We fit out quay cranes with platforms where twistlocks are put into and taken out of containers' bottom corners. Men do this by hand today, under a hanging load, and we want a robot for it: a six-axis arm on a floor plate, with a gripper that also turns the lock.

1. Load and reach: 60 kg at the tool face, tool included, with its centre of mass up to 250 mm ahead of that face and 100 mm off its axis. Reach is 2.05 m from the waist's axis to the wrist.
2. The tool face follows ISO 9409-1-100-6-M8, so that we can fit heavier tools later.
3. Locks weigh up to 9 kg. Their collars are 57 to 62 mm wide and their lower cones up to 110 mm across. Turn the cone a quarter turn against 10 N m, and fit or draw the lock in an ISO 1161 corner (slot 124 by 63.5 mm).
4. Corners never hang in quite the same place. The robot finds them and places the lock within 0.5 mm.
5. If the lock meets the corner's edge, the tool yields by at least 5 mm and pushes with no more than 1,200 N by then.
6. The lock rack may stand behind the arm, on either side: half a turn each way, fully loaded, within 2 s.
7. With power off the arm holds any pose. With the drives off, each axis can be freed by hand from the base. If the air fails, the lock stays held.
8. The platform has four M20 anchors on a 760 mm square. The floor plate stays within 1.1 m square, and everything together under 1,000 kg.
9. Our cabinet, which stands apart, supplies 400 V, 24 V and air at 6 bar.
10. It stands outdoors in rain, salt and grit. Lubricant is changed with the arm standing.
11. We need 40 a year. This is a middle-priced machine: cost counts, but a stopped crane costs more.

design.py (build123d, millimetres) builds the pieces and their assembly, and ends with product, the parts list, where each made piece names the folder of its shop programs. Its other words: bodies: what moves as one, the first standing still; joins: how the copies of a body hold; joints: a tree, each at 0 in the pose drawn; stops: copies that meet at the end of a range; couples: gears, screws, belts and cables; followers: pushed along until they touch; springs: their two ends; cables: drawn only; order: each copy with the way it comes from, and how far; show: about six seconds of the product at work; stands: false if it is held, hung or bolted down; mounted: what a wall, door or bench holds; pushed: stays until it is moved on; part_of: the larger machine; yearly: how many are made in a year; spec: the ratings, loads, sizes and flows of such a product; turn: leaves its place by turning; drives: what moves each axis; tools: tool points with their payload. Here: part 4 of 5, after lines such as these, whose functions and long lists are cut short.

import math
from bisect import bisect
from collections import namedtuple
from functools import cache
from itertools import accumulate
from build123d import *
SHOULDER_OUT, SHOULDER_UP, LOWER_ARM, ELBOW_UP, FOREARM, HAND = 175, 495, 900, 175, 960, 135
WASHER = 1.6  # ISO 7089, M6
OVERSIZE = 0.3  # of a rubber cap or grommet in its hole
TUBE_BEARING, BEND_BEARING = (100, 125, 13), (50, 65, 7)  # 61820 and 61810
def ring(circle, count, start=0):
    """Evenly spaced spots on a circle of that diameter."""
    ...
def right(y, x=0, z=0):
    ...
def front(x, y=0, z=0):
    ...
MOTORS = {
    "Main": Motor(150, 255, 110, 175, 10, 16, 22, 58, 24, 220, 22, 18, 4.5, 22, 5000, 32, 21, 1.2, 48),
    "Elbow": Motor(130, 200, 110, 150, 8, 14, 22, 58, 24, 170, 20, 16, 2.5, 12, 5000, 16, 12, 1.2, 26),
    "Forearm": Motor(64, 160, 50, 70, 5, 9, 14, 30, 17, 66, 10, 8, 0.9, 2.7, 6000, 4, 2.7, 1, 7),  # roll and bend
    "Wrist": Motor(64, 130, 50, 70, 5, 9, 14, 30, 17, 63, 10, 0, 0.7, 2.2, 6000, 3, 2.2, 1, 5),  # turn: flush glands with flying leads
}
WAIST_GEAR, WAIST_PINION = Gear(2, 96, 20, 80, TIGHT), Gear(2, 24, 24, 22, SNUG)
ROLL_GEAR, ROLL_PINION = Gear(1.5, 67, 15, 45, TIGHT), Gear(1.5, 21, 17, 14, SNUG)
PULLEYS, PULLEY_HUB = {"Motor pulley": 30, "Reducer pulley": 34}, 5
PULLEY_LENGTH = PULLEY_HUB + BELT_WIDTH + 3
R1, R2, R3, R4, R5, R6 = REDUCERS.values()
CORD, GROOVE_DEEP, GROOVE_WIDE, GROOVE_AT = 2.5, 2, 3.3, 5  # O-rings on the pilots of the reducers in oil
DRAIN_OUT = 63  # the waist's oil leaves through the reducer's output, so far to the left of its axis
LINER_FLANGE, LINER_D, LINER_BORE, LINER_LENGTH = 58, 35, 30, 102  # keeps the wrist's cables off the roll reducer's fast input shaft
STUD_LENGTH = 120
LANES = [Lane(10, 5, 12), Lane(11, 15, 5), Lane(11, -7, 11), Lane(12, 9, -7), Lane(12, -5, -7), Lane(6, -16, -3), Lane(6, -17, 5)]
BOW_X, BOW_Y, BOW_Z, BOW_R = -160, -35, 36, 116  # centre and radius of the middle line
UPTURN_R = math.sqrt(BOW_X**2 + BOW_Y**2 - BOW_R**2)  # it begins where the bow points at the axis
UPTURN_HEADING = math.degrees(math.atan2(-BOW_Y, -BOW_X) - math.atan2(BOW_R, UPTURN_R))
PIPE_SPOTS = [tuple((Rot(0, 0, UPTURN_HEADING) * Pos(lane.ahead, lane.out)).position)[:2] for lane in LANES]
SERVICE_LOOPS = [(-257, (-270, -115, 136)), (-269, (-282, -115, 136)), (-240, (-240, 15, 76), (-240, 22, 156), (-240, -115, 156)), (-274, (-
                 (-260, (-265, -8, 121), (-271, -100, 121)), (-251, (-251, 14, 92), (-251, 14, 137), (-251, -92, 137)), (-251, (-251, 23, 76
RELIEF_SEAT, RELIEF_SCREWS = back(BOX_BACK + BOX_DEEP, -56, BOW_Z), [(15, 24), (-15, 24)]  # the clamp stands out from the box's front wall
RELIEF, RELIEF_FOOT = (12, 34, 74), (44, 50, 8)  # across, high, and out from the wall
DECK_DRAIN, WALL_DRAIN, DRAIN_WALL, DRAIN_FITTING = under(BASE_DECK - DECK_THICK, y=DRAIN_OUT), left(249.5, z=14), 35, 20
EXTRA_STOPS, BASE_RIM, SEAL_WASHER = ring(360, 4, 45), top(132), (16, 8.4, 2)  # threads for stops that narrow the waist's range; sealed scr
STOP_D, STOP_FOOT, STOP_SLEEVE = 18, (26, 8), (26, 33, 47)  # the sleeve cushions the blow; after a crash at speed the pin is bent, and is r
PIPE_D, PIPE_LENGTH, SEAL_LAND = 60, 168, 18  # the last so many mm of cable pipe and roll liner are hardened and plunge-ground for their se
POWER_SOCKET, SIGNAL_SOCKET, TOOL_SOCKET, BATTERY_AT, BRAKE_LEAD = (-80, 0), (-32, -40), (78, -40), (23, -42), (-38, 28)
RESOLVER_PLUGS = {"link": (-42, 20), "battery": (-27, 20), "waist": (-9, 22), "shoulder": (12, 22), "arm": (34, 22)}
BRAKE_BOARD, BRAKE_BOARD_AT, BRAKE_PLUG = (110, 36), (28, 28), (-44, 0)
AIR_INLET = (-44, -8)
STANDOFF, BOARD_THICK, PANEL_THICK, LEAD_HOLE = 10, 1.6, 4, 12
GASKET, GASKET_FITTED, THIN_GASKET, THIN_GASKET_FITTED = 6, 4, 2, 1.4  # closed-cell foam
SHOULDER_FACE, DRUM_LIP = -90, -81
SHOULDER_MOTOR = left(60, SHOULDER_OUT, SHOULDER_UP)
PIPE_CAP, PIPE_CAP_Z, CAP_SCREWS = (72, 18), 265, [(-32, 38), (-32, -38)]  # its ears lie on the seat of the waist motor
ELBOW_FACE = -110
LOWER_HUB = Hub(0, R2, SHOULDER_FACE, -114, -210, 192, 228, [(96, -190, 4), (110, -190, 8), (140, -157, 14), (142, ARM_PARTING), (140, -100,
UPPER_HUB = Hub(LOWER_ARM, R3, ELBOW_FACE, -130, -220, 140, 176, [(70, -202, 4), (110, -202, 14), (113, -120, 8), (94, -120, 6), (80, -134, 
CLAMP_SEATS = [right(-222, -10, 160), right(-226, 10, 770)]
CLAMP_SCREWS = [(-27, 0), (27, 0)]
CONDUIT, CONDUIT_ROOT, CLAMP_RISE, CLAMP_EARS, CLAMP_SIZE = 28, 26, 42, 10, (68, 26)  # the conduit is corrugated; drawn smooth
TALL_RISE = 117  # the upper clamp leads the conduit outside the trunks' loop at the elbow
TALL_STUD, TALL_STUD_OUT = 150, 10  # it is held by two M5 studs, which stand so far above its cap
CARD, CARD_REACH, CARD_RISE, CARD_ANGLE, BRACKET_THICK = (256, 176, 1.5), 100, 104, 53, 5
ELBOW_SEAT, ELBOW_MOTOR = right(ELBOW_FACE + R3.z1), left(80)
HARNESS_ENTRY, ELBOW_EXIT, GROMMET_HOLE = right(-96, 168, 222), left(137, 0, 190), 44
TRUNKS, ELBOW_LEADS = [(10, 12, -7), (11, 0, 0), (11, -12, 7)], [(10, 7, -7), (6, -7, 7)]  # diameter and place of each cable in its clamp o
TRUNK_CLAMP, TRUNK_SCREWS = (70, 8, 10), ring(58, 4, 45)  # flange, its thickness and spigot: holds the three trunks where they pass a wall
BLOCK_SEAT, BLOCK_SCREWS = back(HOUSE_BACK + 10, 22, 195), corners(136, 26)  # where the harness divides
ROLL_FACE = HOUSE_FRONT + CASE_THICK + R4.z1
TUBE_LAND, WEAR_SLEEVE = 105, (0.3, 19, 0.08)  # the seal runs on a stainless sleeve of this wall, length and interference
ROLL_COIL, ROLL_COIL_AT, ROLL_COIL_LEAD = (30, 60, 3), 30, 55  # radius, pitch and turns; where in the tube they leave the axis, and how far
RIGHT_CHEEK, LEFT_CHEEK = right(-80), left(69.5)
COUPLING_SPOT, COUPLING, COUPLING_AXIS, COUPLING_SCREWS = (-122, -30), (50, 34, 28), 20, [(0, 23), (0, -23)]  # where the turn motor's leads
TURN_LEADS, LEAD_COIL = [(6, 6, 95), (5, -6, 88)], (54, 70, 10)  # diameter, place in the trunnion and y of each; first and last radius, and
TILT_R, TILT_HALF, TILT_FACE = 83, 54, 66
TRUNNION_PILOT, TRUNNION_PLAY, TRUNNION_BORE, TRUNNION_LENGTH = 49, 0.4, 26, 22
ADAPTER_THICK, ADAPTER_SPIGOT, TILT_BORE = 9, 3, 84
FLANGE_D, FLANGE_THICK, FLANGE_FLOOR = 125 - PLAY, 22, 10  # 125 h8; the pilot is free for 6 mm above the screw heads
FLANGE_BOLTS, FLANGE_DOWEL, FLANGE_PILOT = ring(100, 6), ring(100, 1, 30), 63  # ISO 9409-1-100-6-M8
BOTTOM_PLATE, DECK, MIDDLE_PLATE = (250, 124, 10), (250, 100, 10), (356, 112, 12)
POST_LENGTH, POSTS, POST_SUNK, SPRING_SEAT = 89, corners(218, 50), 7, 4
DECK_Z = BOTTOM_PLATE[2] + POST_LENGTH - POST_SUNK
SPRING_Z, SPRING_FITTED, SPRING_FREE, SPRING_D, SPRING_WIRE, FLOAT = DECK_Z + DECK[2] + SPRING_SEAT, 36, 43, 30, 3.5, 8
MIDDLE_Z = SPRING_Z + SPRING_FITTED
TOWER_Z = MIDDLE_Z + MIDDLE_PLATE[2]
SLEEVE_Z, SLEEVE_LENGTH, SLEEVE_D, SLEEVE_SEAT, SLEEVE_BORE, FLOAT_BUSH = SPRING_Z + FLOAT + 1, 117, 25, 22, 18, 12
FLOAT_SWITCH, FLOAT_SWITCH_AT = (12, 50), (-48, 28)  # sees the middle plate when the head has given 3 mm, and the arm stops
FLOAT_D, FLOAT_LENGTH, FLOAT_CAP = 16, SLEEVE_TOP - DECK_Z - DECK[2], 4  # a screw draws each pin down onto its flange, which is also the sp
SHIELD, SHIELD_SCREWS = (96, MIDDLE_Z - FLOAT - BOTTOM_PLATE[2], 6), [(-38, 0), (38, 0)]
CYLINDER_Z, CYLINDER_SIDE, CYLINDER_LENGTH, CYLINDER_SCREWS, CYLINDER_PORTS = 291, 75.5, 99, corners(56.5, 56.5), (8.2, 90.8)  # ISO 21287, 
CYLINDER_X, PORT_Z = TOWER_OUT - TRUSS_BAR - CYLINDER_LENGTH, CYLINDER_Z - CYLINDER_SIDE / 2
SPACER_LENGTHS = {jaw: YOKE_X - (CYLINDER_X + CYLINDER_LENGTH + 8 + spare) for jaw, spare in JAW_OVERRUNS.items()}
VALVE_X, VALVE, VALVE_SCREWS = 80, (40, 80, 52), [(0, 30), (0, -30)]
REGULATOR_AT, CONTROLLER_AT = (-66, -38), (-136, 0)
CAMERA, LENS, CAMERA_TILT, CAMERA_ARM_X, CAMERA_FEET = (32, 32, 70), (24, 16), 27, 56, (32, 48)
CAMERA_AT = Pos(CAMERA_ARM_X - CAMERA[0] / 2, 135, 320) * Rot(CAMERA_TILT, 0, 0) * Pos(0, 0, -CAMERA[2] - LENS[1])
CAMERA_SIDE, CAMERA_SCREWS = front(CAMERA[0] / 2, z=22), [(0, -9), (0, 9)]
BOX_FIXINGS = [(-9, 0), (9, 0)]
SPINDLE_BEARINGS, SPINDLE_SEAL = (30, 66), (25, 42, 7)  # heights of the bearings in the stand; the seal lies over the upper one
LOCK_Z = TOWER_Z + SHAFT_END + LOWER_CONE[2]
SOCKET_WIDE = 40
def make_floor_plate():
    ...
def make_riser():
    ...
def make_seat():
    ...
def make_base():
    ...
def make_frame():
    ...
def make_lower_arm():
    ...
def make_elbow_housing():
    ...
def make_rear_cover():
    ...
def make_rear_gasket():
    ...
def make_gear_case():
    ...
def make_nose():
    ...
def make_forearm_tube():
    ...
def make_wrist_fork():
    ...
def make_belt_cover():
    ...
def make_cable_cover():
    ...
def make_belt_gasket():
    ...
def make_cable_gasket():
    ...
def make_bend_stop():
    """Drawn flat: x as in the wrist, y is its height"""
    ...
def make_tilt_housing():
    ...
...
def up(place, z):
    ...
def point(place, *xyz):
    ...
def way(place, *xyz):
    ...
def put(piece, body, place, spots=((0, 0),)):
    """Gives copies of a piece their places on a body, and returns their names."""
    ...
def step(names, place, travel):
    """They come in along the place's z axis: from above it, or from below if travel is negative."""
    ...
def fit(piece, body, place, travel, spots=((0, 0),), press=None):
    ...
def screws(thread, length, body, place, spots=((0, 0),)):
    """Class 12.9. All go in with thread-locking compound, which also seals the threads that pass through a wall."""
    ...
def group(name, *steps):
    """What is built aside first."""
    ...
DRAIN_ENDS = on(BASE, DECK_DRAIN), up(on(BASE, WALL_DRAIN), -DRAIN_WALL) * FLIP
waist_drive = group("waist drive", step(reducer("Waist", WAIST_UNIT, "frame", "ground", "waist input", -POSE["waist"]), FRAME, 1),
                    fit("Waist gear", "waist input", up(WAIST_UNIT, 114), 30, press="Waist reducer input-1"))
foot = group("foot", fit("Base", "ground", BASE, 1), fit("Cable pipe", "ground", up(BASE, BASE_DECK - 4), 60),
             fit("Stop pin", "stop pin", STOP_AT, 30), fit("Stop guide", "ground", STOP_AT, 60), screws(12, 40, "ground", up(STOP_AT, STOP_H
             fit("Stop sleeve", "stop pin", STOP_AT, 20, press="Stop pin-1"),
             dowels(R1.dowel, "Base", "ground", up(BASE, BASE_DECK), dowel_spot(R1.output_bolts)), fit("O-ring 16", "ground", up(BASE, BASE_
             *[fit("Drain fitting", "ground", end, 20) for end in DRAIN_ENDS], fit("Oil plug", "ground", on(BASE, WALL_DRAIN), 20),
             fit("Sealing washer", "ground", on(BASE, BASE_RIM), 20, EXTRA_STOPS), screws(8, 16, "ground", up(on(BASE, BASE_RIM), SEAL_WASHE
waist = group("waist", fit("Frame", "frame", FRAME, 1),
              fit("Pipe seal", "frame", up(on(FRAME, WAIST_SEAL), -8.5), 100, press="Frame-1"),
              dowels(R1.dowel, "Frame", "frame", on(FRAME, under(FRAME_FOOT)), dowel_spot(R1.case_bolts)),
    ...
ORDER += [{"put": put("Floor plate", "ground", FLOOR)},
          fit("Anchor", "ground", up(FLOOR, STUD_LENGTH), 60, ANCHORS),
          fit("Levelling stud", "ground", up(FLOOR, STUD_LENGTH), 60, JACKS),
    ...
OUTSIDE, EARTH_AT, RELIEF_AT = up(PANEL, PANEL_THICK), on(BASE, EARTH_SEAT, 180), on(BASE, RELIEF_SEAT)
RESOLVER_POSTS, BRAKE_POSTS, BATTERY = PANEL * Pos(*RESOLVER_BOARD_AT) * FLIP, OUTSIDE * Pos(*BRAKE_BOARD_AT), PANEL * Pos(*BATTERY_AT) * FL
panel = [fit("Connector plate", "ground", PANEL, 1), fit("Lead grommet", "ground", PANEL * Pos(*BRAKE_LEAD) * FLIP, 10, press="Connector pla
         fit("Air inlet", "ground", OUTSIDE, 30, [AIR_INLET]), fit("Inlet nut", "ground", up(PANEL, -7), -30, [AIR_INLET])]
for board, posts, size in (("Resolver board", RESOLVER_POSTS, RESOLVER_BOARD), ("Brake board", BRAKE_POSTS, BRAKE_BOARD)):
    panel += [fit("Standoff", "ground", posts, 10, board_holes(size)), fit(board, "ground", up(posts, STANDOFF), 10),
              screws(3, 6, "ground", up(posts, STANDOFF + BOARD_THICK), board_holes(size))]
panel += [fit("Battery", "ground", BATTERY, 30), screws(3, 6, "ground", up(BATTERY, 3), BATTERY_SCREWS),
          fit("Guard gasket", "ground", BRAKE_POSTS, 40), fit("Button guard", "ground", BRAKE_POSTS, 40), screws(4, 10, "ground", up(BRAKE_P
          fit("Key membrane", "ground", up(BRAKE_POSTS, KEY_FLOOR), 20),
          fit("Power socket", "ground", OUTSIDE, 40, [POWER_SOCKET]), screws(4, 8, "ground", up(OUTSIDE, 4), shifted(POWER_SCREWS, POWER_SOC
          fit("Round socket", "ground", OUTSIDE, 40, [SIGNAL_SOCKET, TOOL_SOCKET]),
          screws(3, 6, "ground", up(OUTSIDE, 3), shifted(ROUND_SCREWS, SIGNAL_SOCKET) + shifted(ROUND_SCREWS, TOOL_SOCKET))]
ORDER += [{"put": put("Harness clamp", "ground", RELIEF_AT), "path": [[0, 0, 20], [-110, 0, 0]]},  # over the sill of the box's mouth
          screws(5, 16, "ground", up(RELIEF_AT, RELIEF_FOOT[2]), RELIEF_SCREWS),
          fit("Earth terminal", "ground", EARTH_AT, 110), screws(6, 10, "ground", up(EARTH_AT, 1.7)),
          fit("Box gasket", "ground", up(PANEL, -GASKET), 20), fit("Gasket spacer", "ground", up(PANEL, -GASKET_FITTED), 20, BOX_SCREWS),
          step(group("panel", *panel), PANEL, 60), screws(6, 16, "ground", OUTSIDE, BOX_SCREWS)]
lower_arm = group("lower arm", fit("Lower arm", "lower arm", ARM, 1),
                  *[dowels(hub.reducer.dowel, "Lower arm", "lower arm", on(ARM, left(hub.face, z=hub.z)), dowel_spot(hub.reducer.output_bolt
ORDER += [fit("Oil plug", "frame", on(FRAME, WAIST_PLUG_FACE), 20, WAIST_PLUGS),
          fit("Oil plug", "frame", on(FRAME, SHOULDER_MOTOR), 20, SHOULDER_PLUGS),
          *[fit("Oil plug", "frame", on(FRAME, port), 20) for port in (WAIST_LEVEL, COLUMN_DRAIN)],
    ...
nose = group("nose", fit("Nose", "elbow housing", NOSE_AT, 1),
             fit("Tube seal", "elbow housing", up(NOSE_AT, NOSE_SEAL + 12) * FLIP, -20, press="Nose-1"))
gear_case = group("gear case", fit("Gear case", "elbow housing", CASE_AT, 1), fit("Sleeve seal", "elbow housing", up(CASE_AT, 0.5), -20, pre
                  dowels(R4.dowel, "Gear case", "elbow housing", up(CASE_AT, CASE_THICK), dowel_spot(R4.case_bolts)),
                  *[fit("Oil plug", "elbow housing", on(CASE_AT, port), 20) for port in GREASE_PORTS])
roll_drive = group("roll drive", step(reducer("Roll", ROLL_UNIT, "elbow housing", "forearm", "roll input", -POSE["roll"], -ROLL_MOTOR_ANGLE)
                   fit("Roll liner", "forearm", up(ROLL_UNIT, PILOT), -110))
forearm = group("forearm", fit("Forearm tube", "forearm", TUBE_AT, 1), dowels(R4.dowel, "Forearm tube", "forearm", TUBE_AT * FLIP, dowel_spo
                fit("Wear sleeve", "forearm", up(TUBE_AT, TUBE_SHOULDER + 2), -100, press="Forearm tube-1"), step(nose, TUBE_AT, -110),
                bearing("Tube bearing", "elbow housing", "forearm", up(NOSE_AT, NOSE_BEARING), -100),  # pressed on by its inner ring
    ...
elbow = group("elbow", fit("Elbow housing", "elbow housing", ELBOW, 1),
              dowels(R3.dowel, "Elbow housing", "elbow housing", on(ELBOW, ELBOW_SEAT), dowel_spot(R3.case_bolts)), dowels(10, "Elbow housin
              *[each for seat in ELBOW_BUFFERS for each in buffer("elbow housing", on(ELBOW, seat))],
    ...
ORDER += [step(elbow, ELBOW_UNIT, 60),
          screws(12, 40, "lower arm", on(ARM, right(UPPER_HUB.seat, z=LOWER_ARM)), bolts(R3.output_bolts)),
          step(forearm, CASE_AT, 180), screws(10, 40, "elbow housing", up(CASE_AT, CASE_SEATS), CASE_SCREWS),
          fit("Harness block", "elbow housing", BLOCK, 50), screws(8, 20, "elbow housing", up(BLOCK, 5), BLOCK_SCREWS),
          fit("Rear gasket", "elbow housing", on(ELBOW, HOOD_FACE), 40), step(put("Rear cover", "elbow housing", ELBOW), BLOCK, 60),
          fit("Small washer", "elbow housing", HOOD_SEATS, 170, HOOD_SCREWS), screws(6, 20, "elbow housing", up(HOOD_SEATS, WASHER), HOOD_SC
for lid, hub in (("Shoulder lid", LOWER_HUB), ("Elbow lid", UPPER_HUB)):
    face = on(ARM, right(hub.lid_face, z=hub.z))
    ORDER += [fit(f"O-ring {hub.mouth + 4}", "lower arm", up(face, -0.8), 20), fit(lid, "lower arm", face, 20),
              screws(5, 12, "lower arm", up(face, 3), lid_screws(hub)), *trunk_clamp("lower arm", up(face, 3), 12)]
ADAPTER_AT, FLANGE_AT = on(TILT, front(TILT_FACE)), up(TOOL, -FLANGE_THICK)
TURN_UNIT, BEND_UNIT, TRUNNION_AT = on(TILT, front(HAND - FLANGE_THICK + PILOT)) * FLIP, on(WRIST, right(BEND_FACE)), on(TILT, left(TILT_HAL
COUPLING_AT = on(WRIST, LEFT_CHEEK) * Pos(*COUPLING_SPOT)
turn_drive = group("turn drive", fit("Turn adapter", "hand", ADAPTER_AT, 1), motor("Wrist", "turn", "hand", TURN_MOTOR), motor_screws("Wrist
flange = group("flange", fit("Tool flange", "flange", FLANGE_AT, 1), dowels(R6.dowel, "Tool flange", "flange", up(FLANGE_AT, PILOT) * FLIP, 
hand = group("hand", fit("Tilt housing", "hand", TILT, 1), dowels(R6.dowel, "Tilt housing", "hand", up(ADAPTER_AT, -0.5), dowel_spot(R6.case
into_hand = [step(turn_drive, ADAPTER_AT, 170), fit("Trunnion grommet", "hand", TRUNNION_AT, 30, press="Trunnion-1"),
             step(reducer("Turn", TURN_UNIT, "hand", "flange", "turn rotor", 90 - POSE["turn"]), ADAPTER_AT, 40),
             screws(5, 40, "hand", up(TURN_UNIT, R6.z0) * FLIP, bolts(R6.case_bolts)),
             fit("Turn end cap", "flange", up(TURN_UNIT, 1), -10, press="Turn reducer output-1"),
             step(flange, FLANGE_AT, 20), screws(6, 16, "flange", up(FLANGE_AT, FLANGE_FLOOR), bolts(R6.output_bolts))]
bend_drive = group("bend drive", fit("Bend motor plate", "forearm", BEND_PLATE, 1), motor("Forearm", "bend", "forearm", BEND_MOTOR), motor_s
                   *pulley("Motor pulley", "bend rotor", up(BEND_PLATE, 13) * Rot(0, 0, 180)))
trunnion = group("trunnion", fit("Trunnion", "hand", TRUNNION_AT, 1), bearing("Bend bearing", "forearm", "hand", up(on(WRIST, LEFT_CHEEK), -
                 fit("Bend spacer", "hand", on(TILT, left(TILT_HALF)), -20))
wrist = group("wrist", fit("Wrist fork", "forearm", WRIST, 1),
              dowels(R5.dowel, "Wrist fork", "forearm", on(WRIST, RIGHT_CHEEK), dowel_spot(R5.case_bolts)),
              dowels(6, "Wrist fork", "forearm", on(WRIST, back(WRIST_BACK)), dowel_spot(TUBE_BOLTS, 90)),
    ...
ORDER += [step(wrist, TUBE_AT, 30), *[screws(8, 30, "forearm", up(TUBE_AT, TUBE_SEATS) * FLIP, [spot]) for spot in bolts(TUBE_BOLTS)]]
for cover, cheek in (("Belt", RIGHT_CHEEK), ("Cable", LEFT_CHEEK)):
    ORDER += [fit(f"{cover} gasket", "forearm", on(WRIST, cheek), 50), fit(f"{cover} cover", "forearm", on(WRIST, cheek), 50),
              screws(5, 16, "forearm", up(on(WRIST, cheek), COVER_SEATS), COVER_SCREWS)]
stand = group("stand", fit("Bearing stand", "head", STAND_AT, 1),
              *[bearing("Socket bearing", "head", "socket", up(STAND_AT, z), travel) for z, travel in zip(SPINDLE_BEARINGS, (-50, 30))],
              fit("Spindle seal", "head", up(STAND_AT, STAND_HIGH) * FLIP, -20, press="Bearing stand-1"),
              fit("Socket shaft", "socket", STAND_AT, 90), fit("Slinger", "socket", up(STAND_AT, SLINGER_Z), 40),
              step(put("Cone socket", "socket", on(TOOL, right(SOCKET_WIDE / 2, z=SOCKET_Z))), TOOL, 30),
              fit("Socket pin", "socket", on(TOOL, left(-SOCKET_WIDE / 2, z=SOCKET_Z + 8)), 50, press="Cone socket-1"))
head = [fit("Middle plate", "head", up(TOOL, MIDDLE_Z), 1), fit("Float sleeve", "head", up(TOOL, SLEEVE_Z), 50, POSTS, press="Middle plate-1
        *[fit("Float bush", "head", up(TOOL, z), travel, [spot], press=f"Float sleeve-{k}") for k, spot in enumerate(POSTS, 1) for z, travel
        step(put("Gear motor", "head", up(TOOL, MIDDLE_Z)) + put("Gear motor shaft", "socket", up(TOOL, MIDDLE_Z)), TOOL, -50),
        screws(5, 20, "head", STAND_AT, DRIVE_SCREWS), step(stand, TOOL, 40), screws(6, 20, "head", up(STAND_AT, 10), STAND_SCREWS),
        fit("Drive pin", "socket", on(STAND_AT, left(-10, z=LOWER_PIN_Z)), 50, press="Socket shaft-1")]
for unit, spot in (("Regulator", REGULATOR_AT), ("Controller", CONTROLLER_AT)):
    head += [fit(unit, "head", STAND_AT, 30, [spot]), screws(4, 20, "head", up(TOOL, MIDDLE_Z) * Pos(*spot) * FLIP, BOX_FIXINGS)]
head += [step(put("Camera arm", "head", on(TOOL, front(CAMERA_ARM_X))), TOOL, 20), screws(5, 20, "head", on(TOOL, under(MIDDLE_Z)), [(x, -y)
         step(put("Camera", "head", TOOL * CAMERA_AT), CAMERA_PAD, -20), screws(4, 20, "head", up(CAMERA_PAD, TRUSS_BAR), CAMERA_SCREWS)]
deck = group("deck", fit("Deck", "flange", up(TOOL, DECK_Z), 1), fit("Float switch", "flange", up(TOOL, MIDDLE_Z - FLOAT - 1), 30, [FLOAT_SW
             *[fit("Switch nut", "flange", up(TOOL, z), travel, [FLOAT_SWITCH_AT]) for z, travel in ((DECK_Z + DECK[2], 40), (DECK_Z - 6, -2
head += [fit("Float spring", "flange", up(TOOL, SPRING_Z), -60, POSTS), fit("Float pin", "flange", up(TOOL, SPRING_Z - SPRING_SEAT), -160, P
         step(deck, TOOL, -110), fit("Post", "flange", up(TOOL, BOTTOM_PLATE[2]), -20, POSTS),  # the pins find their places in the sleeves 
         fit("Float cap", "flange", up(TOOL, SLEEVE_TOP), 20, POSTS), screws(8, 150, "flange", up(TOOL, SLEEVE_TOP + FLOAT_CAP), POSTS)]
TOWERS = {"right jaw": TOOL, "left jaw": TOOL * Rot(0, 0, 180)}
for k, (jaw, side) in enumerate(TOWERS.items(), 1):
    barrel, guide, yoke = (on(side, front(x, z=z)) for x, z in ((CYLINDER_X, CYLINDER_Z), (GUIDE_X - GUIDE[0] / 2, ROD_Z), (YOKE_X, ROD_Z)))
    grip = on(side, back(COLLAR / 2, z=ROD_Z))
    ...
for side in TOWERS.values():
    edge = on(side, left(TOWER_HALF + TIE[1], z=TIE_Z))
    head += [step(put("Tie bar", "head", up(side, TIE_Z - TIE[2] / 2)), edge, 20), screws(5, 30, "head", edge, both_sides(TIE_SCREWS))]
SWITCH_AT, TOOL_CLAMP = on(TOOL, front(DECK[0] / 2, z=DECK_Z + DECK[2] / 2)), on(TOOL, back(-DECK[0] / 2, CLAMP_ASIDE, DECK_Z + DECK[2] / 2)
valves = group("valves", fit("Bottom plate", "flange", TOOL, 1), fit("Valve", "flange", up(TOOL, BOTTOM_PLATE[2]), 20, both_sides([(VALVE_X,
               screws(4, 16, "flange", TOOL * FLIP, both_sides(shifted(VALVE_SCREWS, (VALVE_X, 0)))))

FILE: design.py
ORDER += [fit("Centring ring", "flange", up(FLANGE_AT, FLANGE_FLOOR), 20), fit("Flange dowel", "flange", up(TOOL, -10), 20, FLANGE_DOWEL, press="Tool flange-1"),
          step(valves, TOOL, 30), screws(8, 25, "flange", up(TOOL, BOTTOM_PLATE[2]), FLANGE_BOLTS),
          step(group("head", *head), TOOL, 70), *[screws(8, 25, "flange", TOOL * FLIP, [spot]) for spot in POSTS]]

for side in TOWERS.values():
    edge = on(side, right(-DECK[1] / 2, z=DECK_Z + DECK[2] / 2))
    ORDER += [fit("Shield", "flange", edge, 20), screws(5, 16, "flange", up(edge, SHIELD[2]), SHIELD_SCREWS)]
ORDER += [fit("Pressure switch", "flange", SWITCH_AT, 70), screws(4, 40, "flange", up(SWITCH_AT, 33), BOX_FIXINGS)]

# Conduit clamps, the notice card, and the lock that the gripper holds
CLAMPS = [on(ARM, CLAMP_SEATS[0]), up(on(ARM, CLAMP_SEATS[1]), BRACKET_THICK), TOOL_CLAMP]
CARD_AT = on(on(ARM, CLAMP_SEATS[1]), front(CARD_REACH, z=CARD_RISE), CARD_ANGLE - 90)
ORDER += [fit("Card bracket", "lower arm", on(ARM, CLAMP_SEATS[1]), 20)]
for clamp, (piece, body, rise) in zip(CLAMPS, (("Conduit clamp", "lower arm", CLAMP_RISE), ("Tall clamp", "lower arm", TALL_RISE), ("Conduit clamp", "flange", CLAMP_RISE))):
    ears = up(clamp, rise + CLAMP_EARS)
    ORDER += [fit(piece, body, clamp, 20), fit("Clamp cap", body, up(clamp, rise), 20)]
    if piece == "Tall clamp":
        ORDER += [fit("Clamp stud", body, up(ears, TALL_STUD_OUT), TALL_STUD, CLAMP_SCREWS), fit("Clamp nut", body, ears, 20, CLAMP_SCREWS)]
    else:
        ORDER += [screws(5, 60, body, ears, CLAMP_SCREWS)]
ORDER += [fit("Notice card", "lower arm", CARD_AT, 20), fit("Card washer", "lower arm", up(CARD_AT, CARD[2]), 10), screws(5, 8, "lower arm", up(CARD_AT, CARD[2] + 1)),
          step(put("Twistlock housing", "head", up(TOOL, LOCK_Z)) + put("Twistlock cones", "socket", up(TOOL, LOCK_Z)), TOOL, 120)]

JOINS += [[ROTORS[axis.lower()]["rotor"], f"{axis} reducer input-1", "press"] for axis in ("Shoulder", "Elbow", "Turn")]
# Seats of bearings are tight in their sizes. Shaft seals, bushes and pins are sold oversize and drawn at their nominal size
JOINS += [[f"Socket bearing {which} ring-{k}", seat, "press"] for k in (1, 2) for which, seat in (("outer", "Bearing stand-1"), ("inner", "Socket shaft-1"))]
# The reducers locate roll and bend along their axes, so the outer rings of the two support bearings float.
JOINS += [["Tube bearing inner ring-1", "Forearm tube-1", "press"], ["Bend bearing inner ring-1", "Trunnion-1", "press"]]
JOINS += [["Key membrane-1", "Button guard-1", "glue"]]
# The jaws grip the collar between the lock's flange and its turned lower cone, so that it can't slip out either way
JOINS += [["Twistlock cones-1", "Socket shaft-1", "rests"]]


# ================================================================ cables
def run(d, finish, *legs):
    """A cable round corners. Each leg is (body, place, corner, ...); a corner's fourth number limits how far before it the bend starts."""
    stops = [(body, Vector(point(place, *spot[:3])), spot[3:]) for body, place, *spots in legs for spot in spots]
    spans = [b[1] - a[1] for a, b in zip(stops, stops[1:])]
    room = [span.length * (0.95 if k in (0, len(spans) - 1) else 0.47) for k, span in enumerate(spans)]
    marks = [(*stops[0][:2], spans[0])]
    for k, (body, here, limit) in enumerate(stops[1:-1]):
        leg = min(room[k], room[k + 1], *limit)
        marks += [(body, here - spans[k].normalized() * leg, spans[k]), (body, here + spans[k + 1].normalized() * leg, spans[k + 1])]
    marks.append((*stops[-1][:2], spans[-1]))
    return {"d": d, "finish": finish, "through": [[body, [round(v, 2) for v in at], [round(v, 4) for v in span.normalized()]] for body, at, span in marks]}


def plug(size, axis, side, *lead):
    """The last leg of a cable, straight into one of a motor's two plugs."""
    m = MOTORS[size]
    return ROTORS[axis]["body"], ROTORS[axis]["place"], *[(m.side / 2 + m.proud + far, side * 0.6 * m.plug, m.socket) for far in (*lead, 0)]


def from_socket(v, *lead, u=0):
    return "ground", OUTSIDE * Pos(*POWER_SOCKET), *[(u, v, -18 - far) for far in (0, *lead)]


def from_board(name, *lead):
    return "ground", up(RESOLVER_POSTS, STANDOFF + BOARD_THICK), *[(*RESOLVER_PLUGS[name], far) for far in (0, *lead)]


def round_the_base(lane):
    """Places along one cable's bow and upturn, each with its x along the cable."""
    bow = [Pos(BOW_X, BOW_Y, BOW_Z) * Rot(0, 0, 90 - (90 - UPTURN_HEADING) * k / 8) * Pos(0, BOW_R) for k in range(8)]
    upturn = [Rot(0, 0, UPTURN_HEADING) * Pos(-UPTURN_R, 0, BOW_Z + UPTURN_R) * Rot(0, -15 * k, 0) * Pos(0, 0, -UPTURN_R) for k in range(7)]
    return [BASE * place * Pos(0, lane.out, -lane.ahead) for place in bow + upturn]


def up_the_waist(k, start, crest, *legs):
    """Round the service loop, through the clamp, round bow and upturn, and up through pipe and cap to its crest."""
    lane, (first, *loop), spot, (_, place, plugged) = LANES[k], SERVICE_LOOPS[k], PIPE_SPOTS[k], start
    _, y, z = point(BASE.inverse() * place, *plugged)
    x, end, low = BOW_X - BOW_R - lane.out, loop[-1][1], BOW_Z - lane.ahead
    behind, before = (RELIEF_SEAT.origin.Y + side * RELIEF[0] / 2 for side in (-1, 1))
    boxed = run(lane.d, GREY, start, ("ground", BASE, (first, y, z), *loop, (x, end, low, behind - end), (x, before, low)))
    free = [["ground", point(at), way(at, 1, 0, 0)] for at in round_the_base(lane)]
    above = run(lane.d, GREY, ("frame", FRAME, (*spot, PIPE_CAP_Z), (*spot, crest, crest - PIPE_CAP_Z - PIPE_CAP[1])), *legs)
    return {**boxed, "through": boxed["through"] + free + above["through"]}


def round_the_trunnion(d, v, y):
    """A lead of the turn motor, from its gland through the trunnion, and round the coil under the left cover to the coupling."""
    (inner, outer, eighths), (u, w), side = LEAD_COIL, COUPLING_SPOT, math.copysign(8, v)
    x, _, z = point(WRIST.inverse() * TRUNNION_AT, 0, v, 0)
    turns = [ring(2 * (inner + (outer - inner) * k / (eighths - 1)) / math.cos(math.pi / 8), 1, 22.5 + 45 * k)[0] for k in range(eighths)]
    mouth = u + COUPLING[0] / 2
    return run(d, GREY, ("hand", WRIST, (x, MOTORS["Wrist"].side / 2, z)),
               ("forearm", WRIST, (x, y, z, y - TILT_HALF + 3 - TRUNNION_LENGTH), (x, y, -45), (inner, y, -45), *[(a, y, b) for a, b in turns], (-30, y, outer),
                (mouth + 22, COUPLING_Y, side - w), (mouth, COUPLING_Y, side - w)))


def round_the_tube(y, z):
    """One cable's coil in the forearm tube, with a corner for each quarter of a turn."""
    radius, pitch, turns = ROLL_COIL
    first = ROLL_FACE - FOREARM + ROLL_COIL_AT + ROLL_COIL_LEAD
    quarters = ring(2 * radius / math.cos(math.pi / 4), 4, math.degrees(math.atan2(z, y)))
    coil = [(first + pitch * k / 4, *quarters[k % 4]) for k in range(4 * turns + 1)]
    return "forearm", WRIST, (first - ROLL_COIL_LEAD, y, z), *coil, (first + pitch * turns + ROLL_COIL_LEAD, y, z)


def up_the_arm(k, start, crest):
    """Up the waist, round a loop into the lower arm on the shoulder's axis, out of it on the elbow's, and round a second loop to the harness block."""
    (x, _, z), block, (d, u, v) = HARNESS_ENTRY.origin, BLOCK_SEAT.origin, TRUNKS[k]
    arm, elbow = ARM * Pos(u, 0, v), ELBOW * Pos(u, 0, v)
    lower, upper = ((0, hub.lid_face - 3 - TRUNK_CLAMP[1], hub.z) for hub in (LOWER_HUB, UPPER_HUB))
    below = up_the_waist(k, start, crest, ("frame", FRAME, (70 + 3 * u, -LOOP_OUT, 312 + v)), ("frame", arm, (0, -LOOP_OUT, 0)), ("lower arm", arm, lower))
    inside = run(d, GREY, ("lower arm", arm, lower, (0, -150, 0, 52), (0, -162, LOWER_ARM, 50), upper))
    above = run(d, GREY, ("lower arm", arm, upper), ("elbow housing", elbow, (0, -LOOP_OUT, 0), (x, -LOOP_OUT, z, 90), (x, u - 26, z, 44), (BLOCK_FACE - u, u - 10, block.Z)))
    return {**below, "through": below["through"] + inside["through"][1:] + above["through"][1:]}


# The harness inside the arm is of polyurethane robot cable that bears a twist of 360 degrees a metre each way
# Shoulder and elbow flex the trunks' loops, so the trunks are thin and these bends are laid to 7.5 diameters or more
GREY, BLACK, BLUE, LOOP_OUT, BLOCK_FACE = "#dcdcd6 plastic", "black rubber", "blue plastic", 320, BLOCK_SEAT.origin.X + 25
CABLES = [
    up_the_arm(0, from_socket(46, u=-6), 378),
    up_the_arm(1, from_socket(46, u=6), 393),
    up_the_arm(2, from_board("arm"), 387),
    up_the_waist(3, from_socket(31), 322, ("frame", FRAME, (-10, 250, 395)), plug("Main", "shoulder", -1, 80)),
    up_the_waist(4, from_socket(16), 370, ("frame", FRAME, (-20, 150, 466)), plug("Main", "waist", -1, 70)),
    up_the_waist(5, from_board("waist"), 400, ("frame", FRAME, (-22, 150, 520)), plug("Main", "waist", 1, 90)),
    up_the_waist(6, from_board("shoulder"), 430, ("frame", FRAME, (-7, 250, 450)), plug("Main", "shoulder", 1, 90)),
    run(6, GREY, from_board("link", 36), ("ground", OUTSIDE * Pos(*SIGNAL_SOCKET), (0, 5, -52), (0, 5, -14))),
    run(6, GREY, ("ground", OUTSIDE * Pos(*SIGNAL_SOCKET), (0, -5, -14), (0, -5, -33)), ("ground", OUTSIDE * Pos(*TOOL_SOCKET), (0, -5, -33), (0, -5, -14))),
    run(6, BLUE, ("ground", OUTSIDE * Pos(*AIR_INLET), (0, 0, -22), (0, 0, -42)), ("ground", OUTSIDE * Pos(*TOOL_SOCKET), (0, 5, -42), (0, 5, -14))),
    run(4, "#9ac81e plastic", ("ground", OUTSIDE * Pos(*POWER_SOCKET), (-8, -30, -18), (-8, -30, -42)),  # the earth wire is the longest
        ("ground", BASE, (-291, 112, 90), (-291, 112, 154), (-291, -60, 154), (-255, -60, 154), (-255, 90, 154)), ("ground", EARTH_AT, (60, 0, 2.8), (18, 0, 2.8))),
    run(3, BLACK, from_board("battery", 22), ("ground", BATTERY, (-10, -8, 34), (-10, -8, 20))),
    run(10, BLACK, ("ground", DRAIN_ENDS[0], (0, 0, DRAIN_FITTING)), ("ground", BASE, (0, DRAIN_OUT, WALL_DRAIN.origin.Z)), ("ground", DRAIN_ENDS[1], (0, 0, DRAIN_FITTING))),  # oil drain hose
    run(5, GREY, from_socket(-16, 18), ("ground", OUTSIDE, (*BRAKE_LEAD, -28), (*BRAKE_LEAD, 19)), ("ground", BRAKE_POSTS, (*BRAKE_PLUG, 15))),
]
COUPLING_Y = LEFT_CHEEK.origin.Y + COUPLING_AXIS
for d, side in ((10, 1), (6, -1)):  # power and brake, then the resolver
    thin = 5.5 + side / 2
    along_tube = lambda y: ("elbow housing", ELBOW, (BLOCK_FACE, y + 14, ELBOW_UP + 6 + 4 * side), (0, y + 14, ELBOW_UP + 6 + 4 * side), (130, y, ELBOW_UP + 4 * side))
    CABLES += [
        run(d, GREY, ("elbow housing", ELBOW, (BLOCK_FACE, 60, 190 + 7 * side), (7 * side, 60, 190 + 7 * side), (7 * side, 150, 190 + 7 * side, 8)), plug("Elbow", "elbow", side, 109 + 7 * side)),
        run(thin, GREY, ("elbow housing", ELBOW, (BLOCK_FACE, 22 + 6 * side, 210), (-50, 22 + 6 * side, 210), (40, 20 + 6 * side, 272)), plug("Forearm", "roll", side, 34)),
        run(thin, GREY, along_tube(-4), round_the_tube(-4, 4 * side), plug("Forearm", "bend", side, 50)),
        run(thin, GREY, along_tube(4), round_the_tube(4, 4 * side), ("forearm", WRIST, (-231, 4, 4 * side, 26), (-231, COUPLING_Y + 4, 4 * side, 20)),
            ("forearm", COUPLING_AT, *[(-COUPLING[0] / 2 - far, -8 * side, COUPLING_AXIS) for far in (16, 0)])),
    ]
CABLES += [round_the_trunnion(*lead) for lead in TURN_LEADS]

# The black conduit takes air, 24 V and the fieldbus from the base to the gripper. The loop behind the base is the waist's slack.
# The loop under the forearm is the slack of elbow and wrist: 1.87 m between two clamps that are 1.42 m apart at most, with the arm stretched out
# Like any outer conduit it can't follow roll and turn to the bare arm's ends: with this tool the safety controller limits both to 90 degrees each way.
CABLES.append(run(CONDUIT, BLACK, ("ground", OUTSIDE * Pos(*TOOL_SOCKET), (0, 0, 56), (0, 0, 190)),
                  ("ground", BASE, (-590, 230, 40), (-790, 400, 40), (-900, 240, 80), (-640, 20, 140)),
                  ("frame", FRAME, (-150, -305, 375)),
                  ("lower arm", CLAMPS[0], (0, -80, CLAMP_RISE, 66), (0, 300, CLAMP_RISE)),
                  ("lower arm", CLAMPS[1], (0, -120, TALL_RISE), (0, 150, TALL_RISE, 135)),
                  ("elbow housing", ELBOW, (270, -350, 75), (510, -150, 130), (590, -85, -20), (600, -70, -260), (795, -170, -240), (820, -215, 65), (850, -160, 235)),
                  ("flange", TOOL_CLAMP, (0, -75, CLAMP_RISE, 60), (0, 13, CLAMP_RISE))))
VALVE_TOP, (VALVE_NEAR, VALVE_FAR), MODULE_SIDE = BOTTOM_PLATE[2] + VALVE[2], (VALVE_X - VALVE[0] / 2, VALVE_X + VALVE[0] / 2), CONTROLLER_AT[0] + 33
CABLES += [  # in the gripper
    run(6, BLUE, ("flange", TOOL_CLAMP, (0, 13, CLAMP_RISE - 6), (0, 36, CLAMP_RISE - 6)), ("flange", TOOL, (-118, 0, 125), (-VALVE_X - 5, -2, 119), (-VALVE_X - 5, -7, VALVE_TOP))),
    run(6, BLUE, ("flange", TOOL, (-VALVE_NEAR, 34, 26), (VALVE_NEAR, 34, 26))),
    run(6, BLUE, ("flange", TOOL, (VALVE_FAR, 8, 40), (140, 8, 40), (140, 8, DECK_Z - 23))),
    run(6, BLACK, ("flange", TOOL_CLAMP, (0, 13, CLAMP_RISE + 6), (0, 24, CLAMP_RISE + 6)), ("head", TOOL, (-194, -6, 145), (-194, 0, 190), (CONTROLLER_AT[0] - 33, 0, 190))),
    run(3, BLACK, ("head", TOOL, (MODULE_SIDE, 8, 198), (-60, 8, 198), (-36, 56, 198), (40, 110, 198)), ("head", TOOL * CAMERA_AT, (0, 0, -30), (0, 0, 0))),
    run(4, BLACK, ("head", TOOL, (MODULE_SIDE, 8, 176), (-VALVE_X, 8, 176), (-VALVE_X, 8, 120, 14), (-26.8, 8, 120))),
    run(3, BLACK, ("head", TOOL, (MODULE_SIDE, 8, 188), (5 - VALVE_X, 8, 188), (5 - VALVE_X, 15, TOWER_Z + 6)),
        ("flange", TOOL, (5 - VALVE_X, 15, 68), (*FLOAT_SWITCH_AT, 68), (*FLOAT_SWITCH_AT, MIDDLE_Z - FLOAT - 1 - FLOAT_SWITCH[1]))),
    run(4, BLACK, ("head", TOOL, (MODULE_SIDE, -8, 180), (5 - VALVE_X, -8, 180)), ("flange", TOOL, (5 - VALVE_X, -8, VALVE_TOP))),
    run(3, BLACK, ("head", TOOL, (-126, -8, PORT_Z), (-126, -8, TOWER_Z + 70))),
    run(3, BLACK, ("head", TOOL, (126, 8, PORT_Z), (126, 8, 205, 14), (60, 8, 205, 14), (26, 42, 205, 14), (-26, 42, 205, 14), (-60, 8, 205, 14), (MODULE_SIDE, 8, 205))),
    run(4, BLACK, ("flange", TOOL, (-VALVE_NEAR, -34, 26), (VALVE_NEAR, -34, 26))),
    run(4, BLACK, ("flange", TOOL, (VALVE_FAR, -8, 40), (140, -8, 40), (140, -8, DECK_Z - 23))),
]
NEAR_PORT, FAR_PORT = (CYLINDER_X + x for x in CYLINDER_PORTS)
VALVE_OUTLET = VALVE_X - 4
CABLES += [  # air opens a jaw by the near port and closes it by the far one
    *[run(6, BLUE, ("flange", side, (VALVE_OUTLET, 0, VALVE_TOP)), ("head", side, (VALVE_OUTLET, 0, PORT_Z - 56, 10), (NEAR_PORT, 0, PORT_Z - 32), (NEAR_PORT, 0, PORT_Z - 19))) for side in TOWERS.values()],
    run(6, BLUE, ("flange", TOOL, (VALVE_OUTLET + 10, 0, VALVE_TOP)), ("head", TOOL, (VALVE_OUTLET + 10, 0, PORT_Z - 12, 24), (FAR_PORT - 18, 0, PORT_Z - 12))),
    run(6, BLUE, ("flange", TOOL, (-VALVE_OUTLET, -23, VALVE_TOP), (-VALVE_OUTLET, -23, SPRING_Z + 2)), ("head", TOOL, (*REGULATOR_AT, MIDDLE_Z - 10), (*REGULATOR_AT, TOWER_Z))),
    run(6, BLUE, ("head", TOOL, (REGULATOR_AT[0] + 6, REGULATOR_AT[1] + 16, 215), (REGULATOR_AT[0] + 6, 16, 215), (-106, 0, PORT_Z - 12), (18 - FAR_PORT, 0, PORT_Z - 12))),
]


def copies(piece, shape):
    return [place * shape for place in PLACES[piece]]


if __name__ == "__main__":
    assembly = Compound(children=[
        *copies("Waist reducer case", make_reducer_case(R1)),  # Waist reducer case
        *copies("Waist reducer seal", make_reducer_seal(R1)),  # Waist reducer seal
        *copies("Waist reducer O-ring", make_o_ring(R1.body - 2 * GROOVE_DEEP, CORD)),  # Waist reducer O-ring
        *copies("Pipe O-ring", make_o_ring(R1.bore, CORD)),  # Pipe O-ring
        *copies("Waist main bearing", make_main_bearing(R1)),  # Waist main bearing
        *copies("Waist reducer output", make_reducer_output(R1)),  # Waist reducer output
        *copies("Waist reducer input", make_input_shaft(R1, 114, WAIST_GEAR.bore, WAIST_GEAR.width, 135, bore=66)),  # Waist reducer input
        *copies("Waist gear", make_waist_gear()),  # Waist gear
        *copies("Base", make_base()),  # Base
        *copies("Cable pipe", make_cable_pipe()),  # Cable pipe
        *copies("Stop pin", make_stop_pin()),  # Stop pin
        *copies("Stop guide", make_stop_guide()),  # Stop guide
        *copies("Stop sleeve", make_ring(STOP_SLEEVE[0], STOP_D - OVERSIZE, *STOP_SLEEVE[1:])),  # Stop sleeve
        *copies("O-ring 16", make_o_ring(16)),  # O-ring 16
        *copies("Drain fitting", make_drain_fitting()),  # Drain fitting

        *copies("Sealing washer", make_ring(*SEAL_WASHER[:2], 0, SEAL_WASHER[2])),  # Sealing washer
        *copies("Frame", make_frame()),  # Frame
        *copies("Pipe seal", make_shaft_seal(PIPE_D, 80, 8)),  # Pipe seal
        *copies("Harness clamp", make_harness_clamp()),  # Harness clamp
        *copies("Floor plate", make_floor_plate()),  # Floor plate
        *copies("Anchor", make_ring(20, 0, -STUD_LENGTH, 0)),  # Anchor
        *copies("Levelling stud", make_set_screw(20, STUD_LENGTH)),  # Levelling stud
        *copies("Washer", make_ring(37, 21, 0, 3)),  # Washer
        *copies("Nut", make_nut(20, 30, 18)),  # Nut
        *copies("Riser", make_riser()),  # Riser
        *copies("Seat", make_seat()),  # Seat
        *copies("Guide sleeve", make_guide_sleeve()),  # Guide sleeve
        *copies("Connector plate", make_connector_plate()),  # Connector plate
        *copies("Lead grommet", make_grommet(LEAD_HOLE, 2, [(5, 0, 0)])),  # Lead grommet
        *copies("Air inlet", make_air_inlet()),  # Air inlet
        *copies("Inlet nut", make_nut(14, 21, 7)),  # Inlet nut
        *copies("Standoff", make_standoff()),  # Standoff
        *copies("Resolver board", make_resolver_board()),  # Resolver board
        *copies("Brake board", make_brake_board()),  # Brake board
        *copies("Battery", make_battery()),  # Battery
        *copies("Guard gasket", make_guard_gasket()),  # Guard gasket
        *copies("Button guard", make_button_guard()),  # Button guard
        *copies("Key membrane", make_key_membrane()),  # Key membrane
        *copies("Power socket", make_power_socket()),  # Power socket
        *copies("Round socket", make_round_socket()),  # Round socket
        *copies("Earth terminal", make_earth_terminal()),  # Earth terminal
        *copies("Box gasket", make_box_gasket()),  # Box gasket
        *copies("Gasket spacer", make_ring(10, 6.4, 0, GASKET_FITTED)),  # Gasket spacer
        *copies("Oil plug", make_oil_plug()),  # Oil plug
        *copies("Pipe cap", make_pipe_cap()),  # Pipe cap
        *copies("Stop post", make_stop_post()),  # Stop post
        *copies("Buffer", make_buffer()),  # Buffer
        *copies("Main motor rotor", make_motor_rotor(MOTORS["Main"])),  # Main motor rotor
        *copies("Main motor stator", make_ring(*motor_inside(MOTORS["Main"])["stator"])),  # Main motor stator
        *copies("Main motor housing", make_motor_housing(MOTORS["Main"])),  # Main motor housing
        *copies("Main motor brake", make_ring(*motor_inside(MOTORS["Main"])["brake"])),  # Main motor brake
        *copies("Main motor resolver", make_ring(*motor_inside(MOTORS["Main"])["resolver"])),  # Main motor resolver
        *copies("Main motor bearing", make_motor_bearing(MOTORS["Main"])),  # Main motor bearing
        *copies("Main motor seal", make_motor_seal(MOTORS["Main"])),  # Main motor seal
        *copies("O-ring 110", make_o_ring(110)),  # O-ring 110
        *copies("Waist pinion", make_waist_pinion()),  # Waist pinion
        *copies("Shoulder reducer case", make_reducer_case(R2)),  # Shoulder reducer case
        *copies("Shoulder reducer seal", make_reducer_seal(R2)),  # Shoulder reducer seal
        *copies("Shoulder reducer O-ring", make_o_ring(R2.body - 2 * GROOVE_DEEP, CORD)),  # Shoulder reducer O-ring
        *copies("Shoulder main bearing", make_main_bearing(R2)),  # Shoulder main bearing
        *copies("Shoulder reducer output", make_reducer_output(R2)),  # Shoulder reducer output
        *copies("Shoulder reducer input", make_input_gear(R2, MOTORS["Main"], SHOULDER_MOTOR.origin.Y - SHOULDER_FACE)),  # Shoulder reducer input
        *copies("Shoulder end cap", make_end_cap(R2)),  # Shoulder end cap
        *copies("Lower arm", make_lower_arm()),  # Lower arm
        *copies("Damper", make_damper()),  # Damper
        *copies("Nose", make_nose()),  # Nose
        *copies("Tube bearing outer ring", make_thin_ring(TUBE_BEARING, outer=True)),  # Tube bearing outer ring
        *copies("Tube bearing inner ring", make_thin_ring(TUBE_BEARING, outer=False)),  # Tube bearing inner ring
        *copies("Tube bearing balls", make_thin_balls(TUBE_BEARING)),  # Tube bearing balls
        *copies("Tube spacer", make_tube_spacer()),  # Tube spacer
        *copies("Tube seal", make_shaft_seal(TUBE_LAND, 130, 12)),  # Tube seal
        *copies("Gear case", make_gear_case()),  # Gear case
        *copies("Sleeve seal", make_shaft_seal(LINER_D, 62, 8)),  # Sleeve seal
        *copies("Forearm tube", make_forearm_tube()),  # Forearm tube
        *copies("Wear sleeve", make_wear_sleeve()),  # Wear sleeve
        *copies("Roll reducer case", make_reducer_case(R4)),  # Roll reducer case
        *copies("Roll reducer seal", make_reducer_seal(R4)),  # Roll reducer seal
        *copies("Roll main bearing", make_main_bearing(R4)),  # Roll main bearing
        *copies("Roll reducer output", make_reducer_output(R4)),  # Roll reducer output
        *copies("Roll reducer input", make_input_shaft(R4, 70, ROLL_GEAR.bore, ROLL_GEAR.width, 86, bore=LINER_D + 3)),  # Roll reducer input
        *copies("Liner O-ring", make_o_ring(R4.bore - 1, CORD)),  # Liner O-ring
        *copies("Roll liner", make_roll_liner()),  # Roll liner
        *copies("Roll gear", make_roll_gear()),  # Roll gear
        *copies("Forearm motor rotor", make_motor_rotor(MOTORS["Forearm"])),  # Forearm motor rotor
        *copies("Forearm motor stator", make_ring(*motor_inside(MOTORS["Forearm"])["stator"])),  # Forearm motor stator
        *copies("Forearm motor housing", make_motor_housing(MOTORS["Forearm"])),  # Forearm motor housing
        *copies("Forearm motor brake", make_ring(*motor_inside(MOTORS["Forearm"])["brake"])),  # Forearm motor brake
        *copies("Forearm motor resolver", make_ring(*motor_inside(MOTORS["Forearm"])["resolver"])),  # Forearm motor resolver
        *copies("Forearm motor bearing", make_motor_bearing(MOTORS["Forearm"])),  # Forearm motor bearing
        *copies("Forearm motor seal", make_motor_seal(MOTORS["Forearm"])),  # Forearm motor seal
        *copies("Wrist motor rotor", make_motor_rotor(MOTORS["Wrist"])),  # Wrist motor rotor
        *copies("Wrist motor stator", make_ring(*motor_inside(MOTORS["Wrist"])["stator"])),  # Wrist motor stator
        *copies("Wrist motor housing", make_motor_housing(MOTORS["Wrist"])),  # Wrist motor housing
        *copies("Wrist motor brake", make_ring(*motor_inside(MOTORS["Wrist"])["brake"])),  # Wrist motor brake
        *copies("Wrist motor resolver", make_ring(*motor_inside(MOTORS["Wrist"])["resolver"])),  # Wrist motor resolver
        *copies("Wrist motor bearing", make_motor_bearing(MOTORS["Wrist"])),  # Wrist motor bearing
        *copies("Wrist motor seal", make_motor_seal(MOTORS["Wrist"])),  # Wrist motor seal
        *copies("O-ring 50", make_o_ring(50)),  # O-ring 50
        *copies("Roll pinion", make_roll_pinion()),  # Roll pinion
        *copies("Elbow housing", make_elbow_housing()),  # Elbow housing
        *copies("Elbow reducer case", make_reducer_case(R3)),  # Elbow reducer case
        *copies("Elbow reducer seal", make_reducer_seal(R3)),  # Elbow reducer seal
        *copies("Elbow reducer O-ring", make_o_ring(R3.body - 2 * GROOVE_DEEP, CORD)),  # Elbow reducer O-ring
        *copies("Elbow main bearing", make_main_bearing(R3)),  # Elbow main bearing
        *copies("Elbow reducer output", make_reducer_output(R3)),  # Elbow reducer output
        *copies("Elbow reducer input", make_input_gear(R3, MOTORS["Elbow"], ELBOW_MOTOR.origin.Y - ELBOW_FACE)),  # Elbow reducer input
        *copies("Elbow end cap", make_end_cap(R3)),  # Elbow end cap
        *copies("Elbow motor rotor", make_motor_rotor(MOTORS["Elbow"])),  # Elbow motor rotor
        *copies("Elbow motor stator", make_ring(*motor_inside(MOTORS["Elbow"])["stator"])),  # Elbow motor stator
        *copies("Elbow motor housing", make_motor_housing(MOTORS["Elbow"])),  # Elbow motor housing
        *copies("Elbow motor brake", make_ring(*motor_inside(MOTORS["Elbow"])["brake"])),  # Elbow motor brake
        *copies("Elbow motor resolver", make_ring(*motor_inside(MOTORS["Elbow"])["resolver"])),  # Elbow motor resolver
        *copies("Elbow motor bearing", make_motor_bearing(MOTORS["Elbow"])),  # Elbow motor bearing
        *copies("Elbow motor seal", make_motor_seal(MOTORS["Elbow"])),  # Elbow motor seal
        *copies("Trunk clamp", make_trunk_clamp()),  # Trunk clamp
        *copies("Motor grommet", make_grommet(GROMMET_HOLE, 4, ELBOW_LEADS)),  # Motor grommet
        *copies("Harness block", make_harness_block()),  # Harness block
        *copies("Rear cover", make_rear_cover()),  # Rear cover
        *copies("Rear gasket", make_rear_gasket()),  # Rear gasket
        *copies("Small washer", make_ring(12, 6.4, 0, WASHER)),  # Small washer
        *copies("Shoulder lid", make_shoulder_lid()),  # Shoulder lid
        *copies("Elbow lid", make_elbow_lid()),  # Elbow lid
        *copies("O-ring 196", make_o_ring(196)),  # O-ring 196
        *copies("O-ring 144", make_o_ring(144)),  # O-ring 144
        *copies("Turn adapter", make_turn_adapter()),  # Turn adapter
        *copies("Tilt housing", make_tilt_housing()),  # Tilt housing
        *copies("Turn reducer case", make_reducer_case(R6)),  # Turn reducer case
        *copies("Turn reducer seal", make_reducer_seal(R6)),  # Turn reducer seal
        *copies("Turn main bearing", make_main_bearing(R6)),  # Turn main bearing
        *copies("Turn reducer output", make_reducer_output(R6)),  # Turn reducer output
        *copies("Turn reducer input", make_input_gear(R6, MOTORS["Wrist"], R6.z1 + ADAPTER_THICK)),  # Turn reducer input
        *copies("Turn end cap", make_end_cap(R6)),  # Turn end cap
        *copies("Tool flange", make_tool_flange()),  # Tool flange
        *copies("Bend motor plate", make_bend_motor_plate()),  # Bend motor plate
        *copies("Motor pulley", make_pulley(PULLEYS["Motor pulley"])),  # Motor pulley
        *copies("Set screw", make_set_screw(4, 6)),  # Set screw
        *copies("Wrist fork", make_wrist_fork()),  # Wrist fork
        *copies("Bend bearing outer ring", make_thin_ring(BEND_BEARING, outer=True)),  # Bend bearing outer ring
        *copies("Bend bearing inner ring", make_thin_ring(BEND_BEARING, outer=False)),  # Bend bearing inner ring
        *copies("Bend bearing balls", make_thin_balls(BEND_BEARING)),  # Bend bearing balls
        *copies("Bend spacer", make_bend_spacer()),  # Bend spacer
        *copies("Bend reducer case", make_reducer_case(R5)),  # Bend reducer case
        *copies("Bend reducer seal", make_reducer_seal(R5)),  # Bend reducer seal
        *copies("Bend main bearing", make_main_bearing(R5)),  # Bend main bearing
        *copies("Bend reducer output", make_reducer_output(R5)),  # Bend reducer output
        *copies("Bend reducer input", make_input_shaft(R5, R5.length + 1, 14, PULLEY_LENGTH, R5.length + 1 + PULLEY_LENGTH)),  # Bend reducer input
        *copies("Bend input seal", make_shaft_seal(R5.bore - 0.7, R5.bore + 10, 5)),  # Bend input seal
        *copies("Bend stop", make_bend_stop()),  # Bend stop
        *copies("Small buffer", make_small_buffer()),  # Small buffer
        *copies("Lead coupling", make_lead_coupling()),  # Lead coupling
        *copies("Trunnion", make_trunnion()),  # Trunnion
        *copies("Trunnion grommet", make_trunnion_grommet()),  # Trunnion grommet
        *copies("Reducer pulley", make_pulley(PULLEYS["Reducer pulley"])),  # Reducer pulley
        *copies("Belt", make_belt()),  # Belt
        *copies("Belt cover", make_belt_cover()),  # Belt cover
        *copies("Cable cover", make_cable_cover()),  # Cable cover
        *copies("Belt gasket", make_belt_gasket()),  # Belt gasket
        *copies("Cable gasket", make_cable_gasket()),  # Cable gasket
        *copies("Bearing stand", make_bearing_stand()),  # Bearing stand
        *copies("Socket bearing outer ring", make_ring(42, 27.1, 0, 12)),  # Socket bearing outer ring
        *copies("Socket bearing inner ring", make_ring(27, 20, 0, 12)),  # Socket bearing inner ring
        *copies("Socket shaft", make_socket_shaft()),  # Socket shaft
        *copies("Spindle seal", make_shaft_seal(*SPINDLE_SEAL)),  # Spindle seal
        *copies("Slinger", make_slinger()),  # Slinger
        *copies("Cone socket", make_cone_socket()),  # Cone socket
        *copies("Socket pin", make_ring(5, 3, 0, SOCKET_WIDE)),  # Socket pin
        *copies("Middle plate", make_middle_plate()),  # Middle plate
        *copies("Float bush", make_ring(FLOAT_D + 2, FLOAT_D + 0.04, 0, FLOAT_BUSH)),  # Float bush
        *copies("Float sleeve", make_float_sleeve()),  # Float sleeve
        *copies("Float switch", make_float_switch()),  # Float switch
        *copies("Switch nut", make_nut(12, 18, 6)),  # Switch nut
        *copies("Float cap", make_ring(21, 8.4, 0, FLOAT_CAP)),  # Float cap
        *copies("Gear motor", make_gear_motor()),  # Gear motor
        *copies("Gear motor shaft", make_gear_motor_shaft()),  # Gear motor shaft
        *copies("Drive pin", make_ring(4, 2.4, 0, 20)),  # Drive pin
        *copies("Regulator", make_box_unit((32, 32, 70), BOX_FIXINGS, (24, 16))),  # Regulator
        *copies("Camera arm", make_camera_arm()),  # Camera arm
        *copies("Camera", make_box_unit(CAMERA, CAMERA_SCREWS, LENS, CAMERA_SIDE)),  # Camera
        *copies("Controller", make_box_unit((66, 24, 70), BOX_FIXINGS)),  # Controller
        *copies("Cylinder body", make_cylinder_body()),  # Cylinder body
        *copies("Cylinder rod", make_cylinder_rod()),  # Cylinder rod
        *copies("Air fitting", make_air_fitting()),  # Air fitting
        *copies("Air elbow", make_air_fitting(elbow=True)),  # Air elbow
        *copies("Cylinder plate", make_cylinder_plate()),  # Cylinder plate
        *copies("Truss", make_truss()),  # Truss
        *copies("Guide block", make_guide_block()),  # Guide block
        *copies("Guide bush", make_ring(18, 16.02, 0, 15)),  # Guide bush
        *copies("Guide rod", make_guide_rod()),  # Guide rod
        *copies("Jaw", make_jaw()),  # Jaw
        *copies("Rod spacer", make_ring(16, 10.5, 0, SPACER_LENGTHS["left jaw"])),  # Rod spacer
        *copies("Datum spacer", make_ring(16, 10.5, 0, SPACER_LENGTHS["right jaw"])),  # Datum spacer
        *copies("Yoke", make_yoke()),  # Yoke
        *copies("Tie bar", make_tie_bar()),  # Tie bar
        *copies("Float spring", make_float_spring()),  # Float spring
        *copies("Float pin", make_float_pin()),  # Float pin
        *copies("Deck", make_deck()),  # Deck
        *copies("Post", make_post()),  # Post
        *copies("Bottom plate", make_bottom_plate()),  # Bottom plate
        *copies("Valve", make_box_unit(VALVE, VALVE_SCREWS)),  # Valve
        *copies("Centring ring", make_centring_ring()),  # Centring ring
        *copies("Flange dowel", make_ring(8, 0, 0, 20)),  # Flange dowel
        *copies("Shield", make_shield()),  # Shield
        *copies("Pressure switch", make_pressure_switch()),  # Pressure switch
        *copies("Card bracket", make_card_bracket()),  # Card bracket
        *copies("Conduit clamp", make_conduit_clamp()),  # Conduit clamp
        *copies("Tall clamp", make_tall_clamp()),  # Tall clamp
        *copies("Clamp cap", make_clamp_cap()),  # Clamp cap
        *copies("Clamp stud", make_ring(5, 0, -TALL_STUD, 0)),  # Clamp stud
        *copies("Clamp nut", make_nut(5, 8, 4.7)),  # Clamp nut
        *copies("Notice card", make_notice_card()),  # Notice card
        *copies("Card washer", make_ring(10, 5.3, 0, 1)),  # Card washer
        *copies("Twistlock housing", make_twistlock_housing()),  # Twistlock housing
        *copies("Twistlock cones", make_twistlock_cones()),  # Twistlock cones
        *copies("Dowel 4x10", make_dowel(4, 10)),  # Dowel 4x10
        *copies("Dowel 4x20", make_dowel(4, 20)),  # Dowel 4x20
        *copies("Dowel 5x12", make_dowel(5, 12)),  # Dowel 5x12
        *copies("Dowel 6x16", make_dowel(6, 16)),  # Dowel 6x16
        *copies("Dowel 8x20", make_dowel(8, 20)),  # Dowel 8x20
        *copies("Dowel 10x24", make_dowel(10, 24)),  # Dowel 10x24
        *copies("Screw M3x6", make_cap_screw(3, 6)),  # Screw M3x6
        *copies("Screw M4x8", make_cap_screw(4, 8)),  # Screw M4x8
        *copies("Screw M4x10", make_cap_screw(4, 10)),  # Screw M4x10
        *copies("Screw M4x16", make_cap_screw(4, 16)),  # Screw M4x16
        *copies("Screw M4x20", make_cap_screw(4, 20)),  # Screw M4x20
        *copies("Screw M4x40", make_cap_screw(4, 40)),  # Screw M4x40
        *copies("Screw M5x8", make_cap_screw(5, 8)),  # Screw M5x8
        *copies("Screw M5x12", make_cap_screw(5, 12)),  # Screw M5x12
        *copies("Screw M5x14", make_cap_screw(5, 14)),  # Screw M5x14
        *copies("Screw M5x16", make_cap_screw(5, 16)),  # Screw M5x16
        *copies("Screw M5x20", make_cap_screw(5, 20)),  # Screw M5x20
        *copies("Screw M5x30", make_cap_screw(5, 30)),  # Screw M5x30
        *copies("Screw M5x40", make_cap_screw(5, 40)),  # Screw M5x40
        *copies("Screw M5x60", make_cap_screw(5, 60)),  # Screw M5x60
        *copies("Screw M6x10", make_cap_screw(6, 10)),  # Screw M6x10
        *copies("Screw M6x16", make_cap_screw(6, 16)),  # Screw M6x16
        *copies("Screw M6x20", make_cap_screw(6, 20)),  # Screw M6x20
        *copies("Screw M6x25", make_cap_screw(6, 25)),  # Screw M6x25
        *copies("Screw M6x50", make_cap_screw(6, 50)),  # Screw M6x50
        *copies("Screw M8x16", make_cap_screw(8, 16)),  # Screw M8x16
        *copies("Screw M8x20", make_cap_screw(8, 20)),  # Screw M8x20
        *copies("Screw M8x25", make_cap_screw(8, 25)),  # Screw M8x25
        *copies("Screw M8x30", make_cap_screw(8, 30)),  # Screw M8x30
        *copies("Screw M8x45", make_cap_screw(8, 45)),  # Screw M8x45
        *copies("Screw M8x55", make_cap_screw(8, 55)),  # Screw M8x55
        *copies("Screw M8x70", make_cap_screw(8, 70)),  # Screw M8x70
        *copies("Screw M8x110", make_cap_screw(8, 110)),  # Screw M8x110
        *copies("Screw M8x150", make_cap_screw(8, 150)),  # Screw M8x150
        *copies("Screw M10x30", make_cap_screw(10, 30)),  # Screw M10x30
        *copies("Screw M10x40", make_cap_screw(10, 40)),  # Screw M10x40
        *copies("Screw M10x50", make_cap_screw(10, 50)),  # Screw M10x50
        *copies("Screw M10x55", make_cap_screw(10, 55)),  # Screw M10x55
        *copies("Screw M12x40", make_cap_screw(12, 40)),  # Screw M12x40
        *copies("Screw M12x45", make_cap_screw(12, 45)),  # Screw M12x45
        *copies("Screw M12x50", make_cap_screw(12, 50)),  # Screw M12x50
        *copies("Screw M16x50", make_cap_screw(16, 50)),  # Screw M16x50
        *copies("Screw M16x65", make_cap_screw(16, 65)),  # Screw M16x65
        *copies("Screw M16x80", make_cap_screw(16, 80)),  # Screw M16x80
    ])


# ================================================================ product
WHITE, YELLOW, ALUMINIUM, BLACK_STEEL = "#ecece6 paint", "#e0a81c paint", "aluminium", "blackened steel"
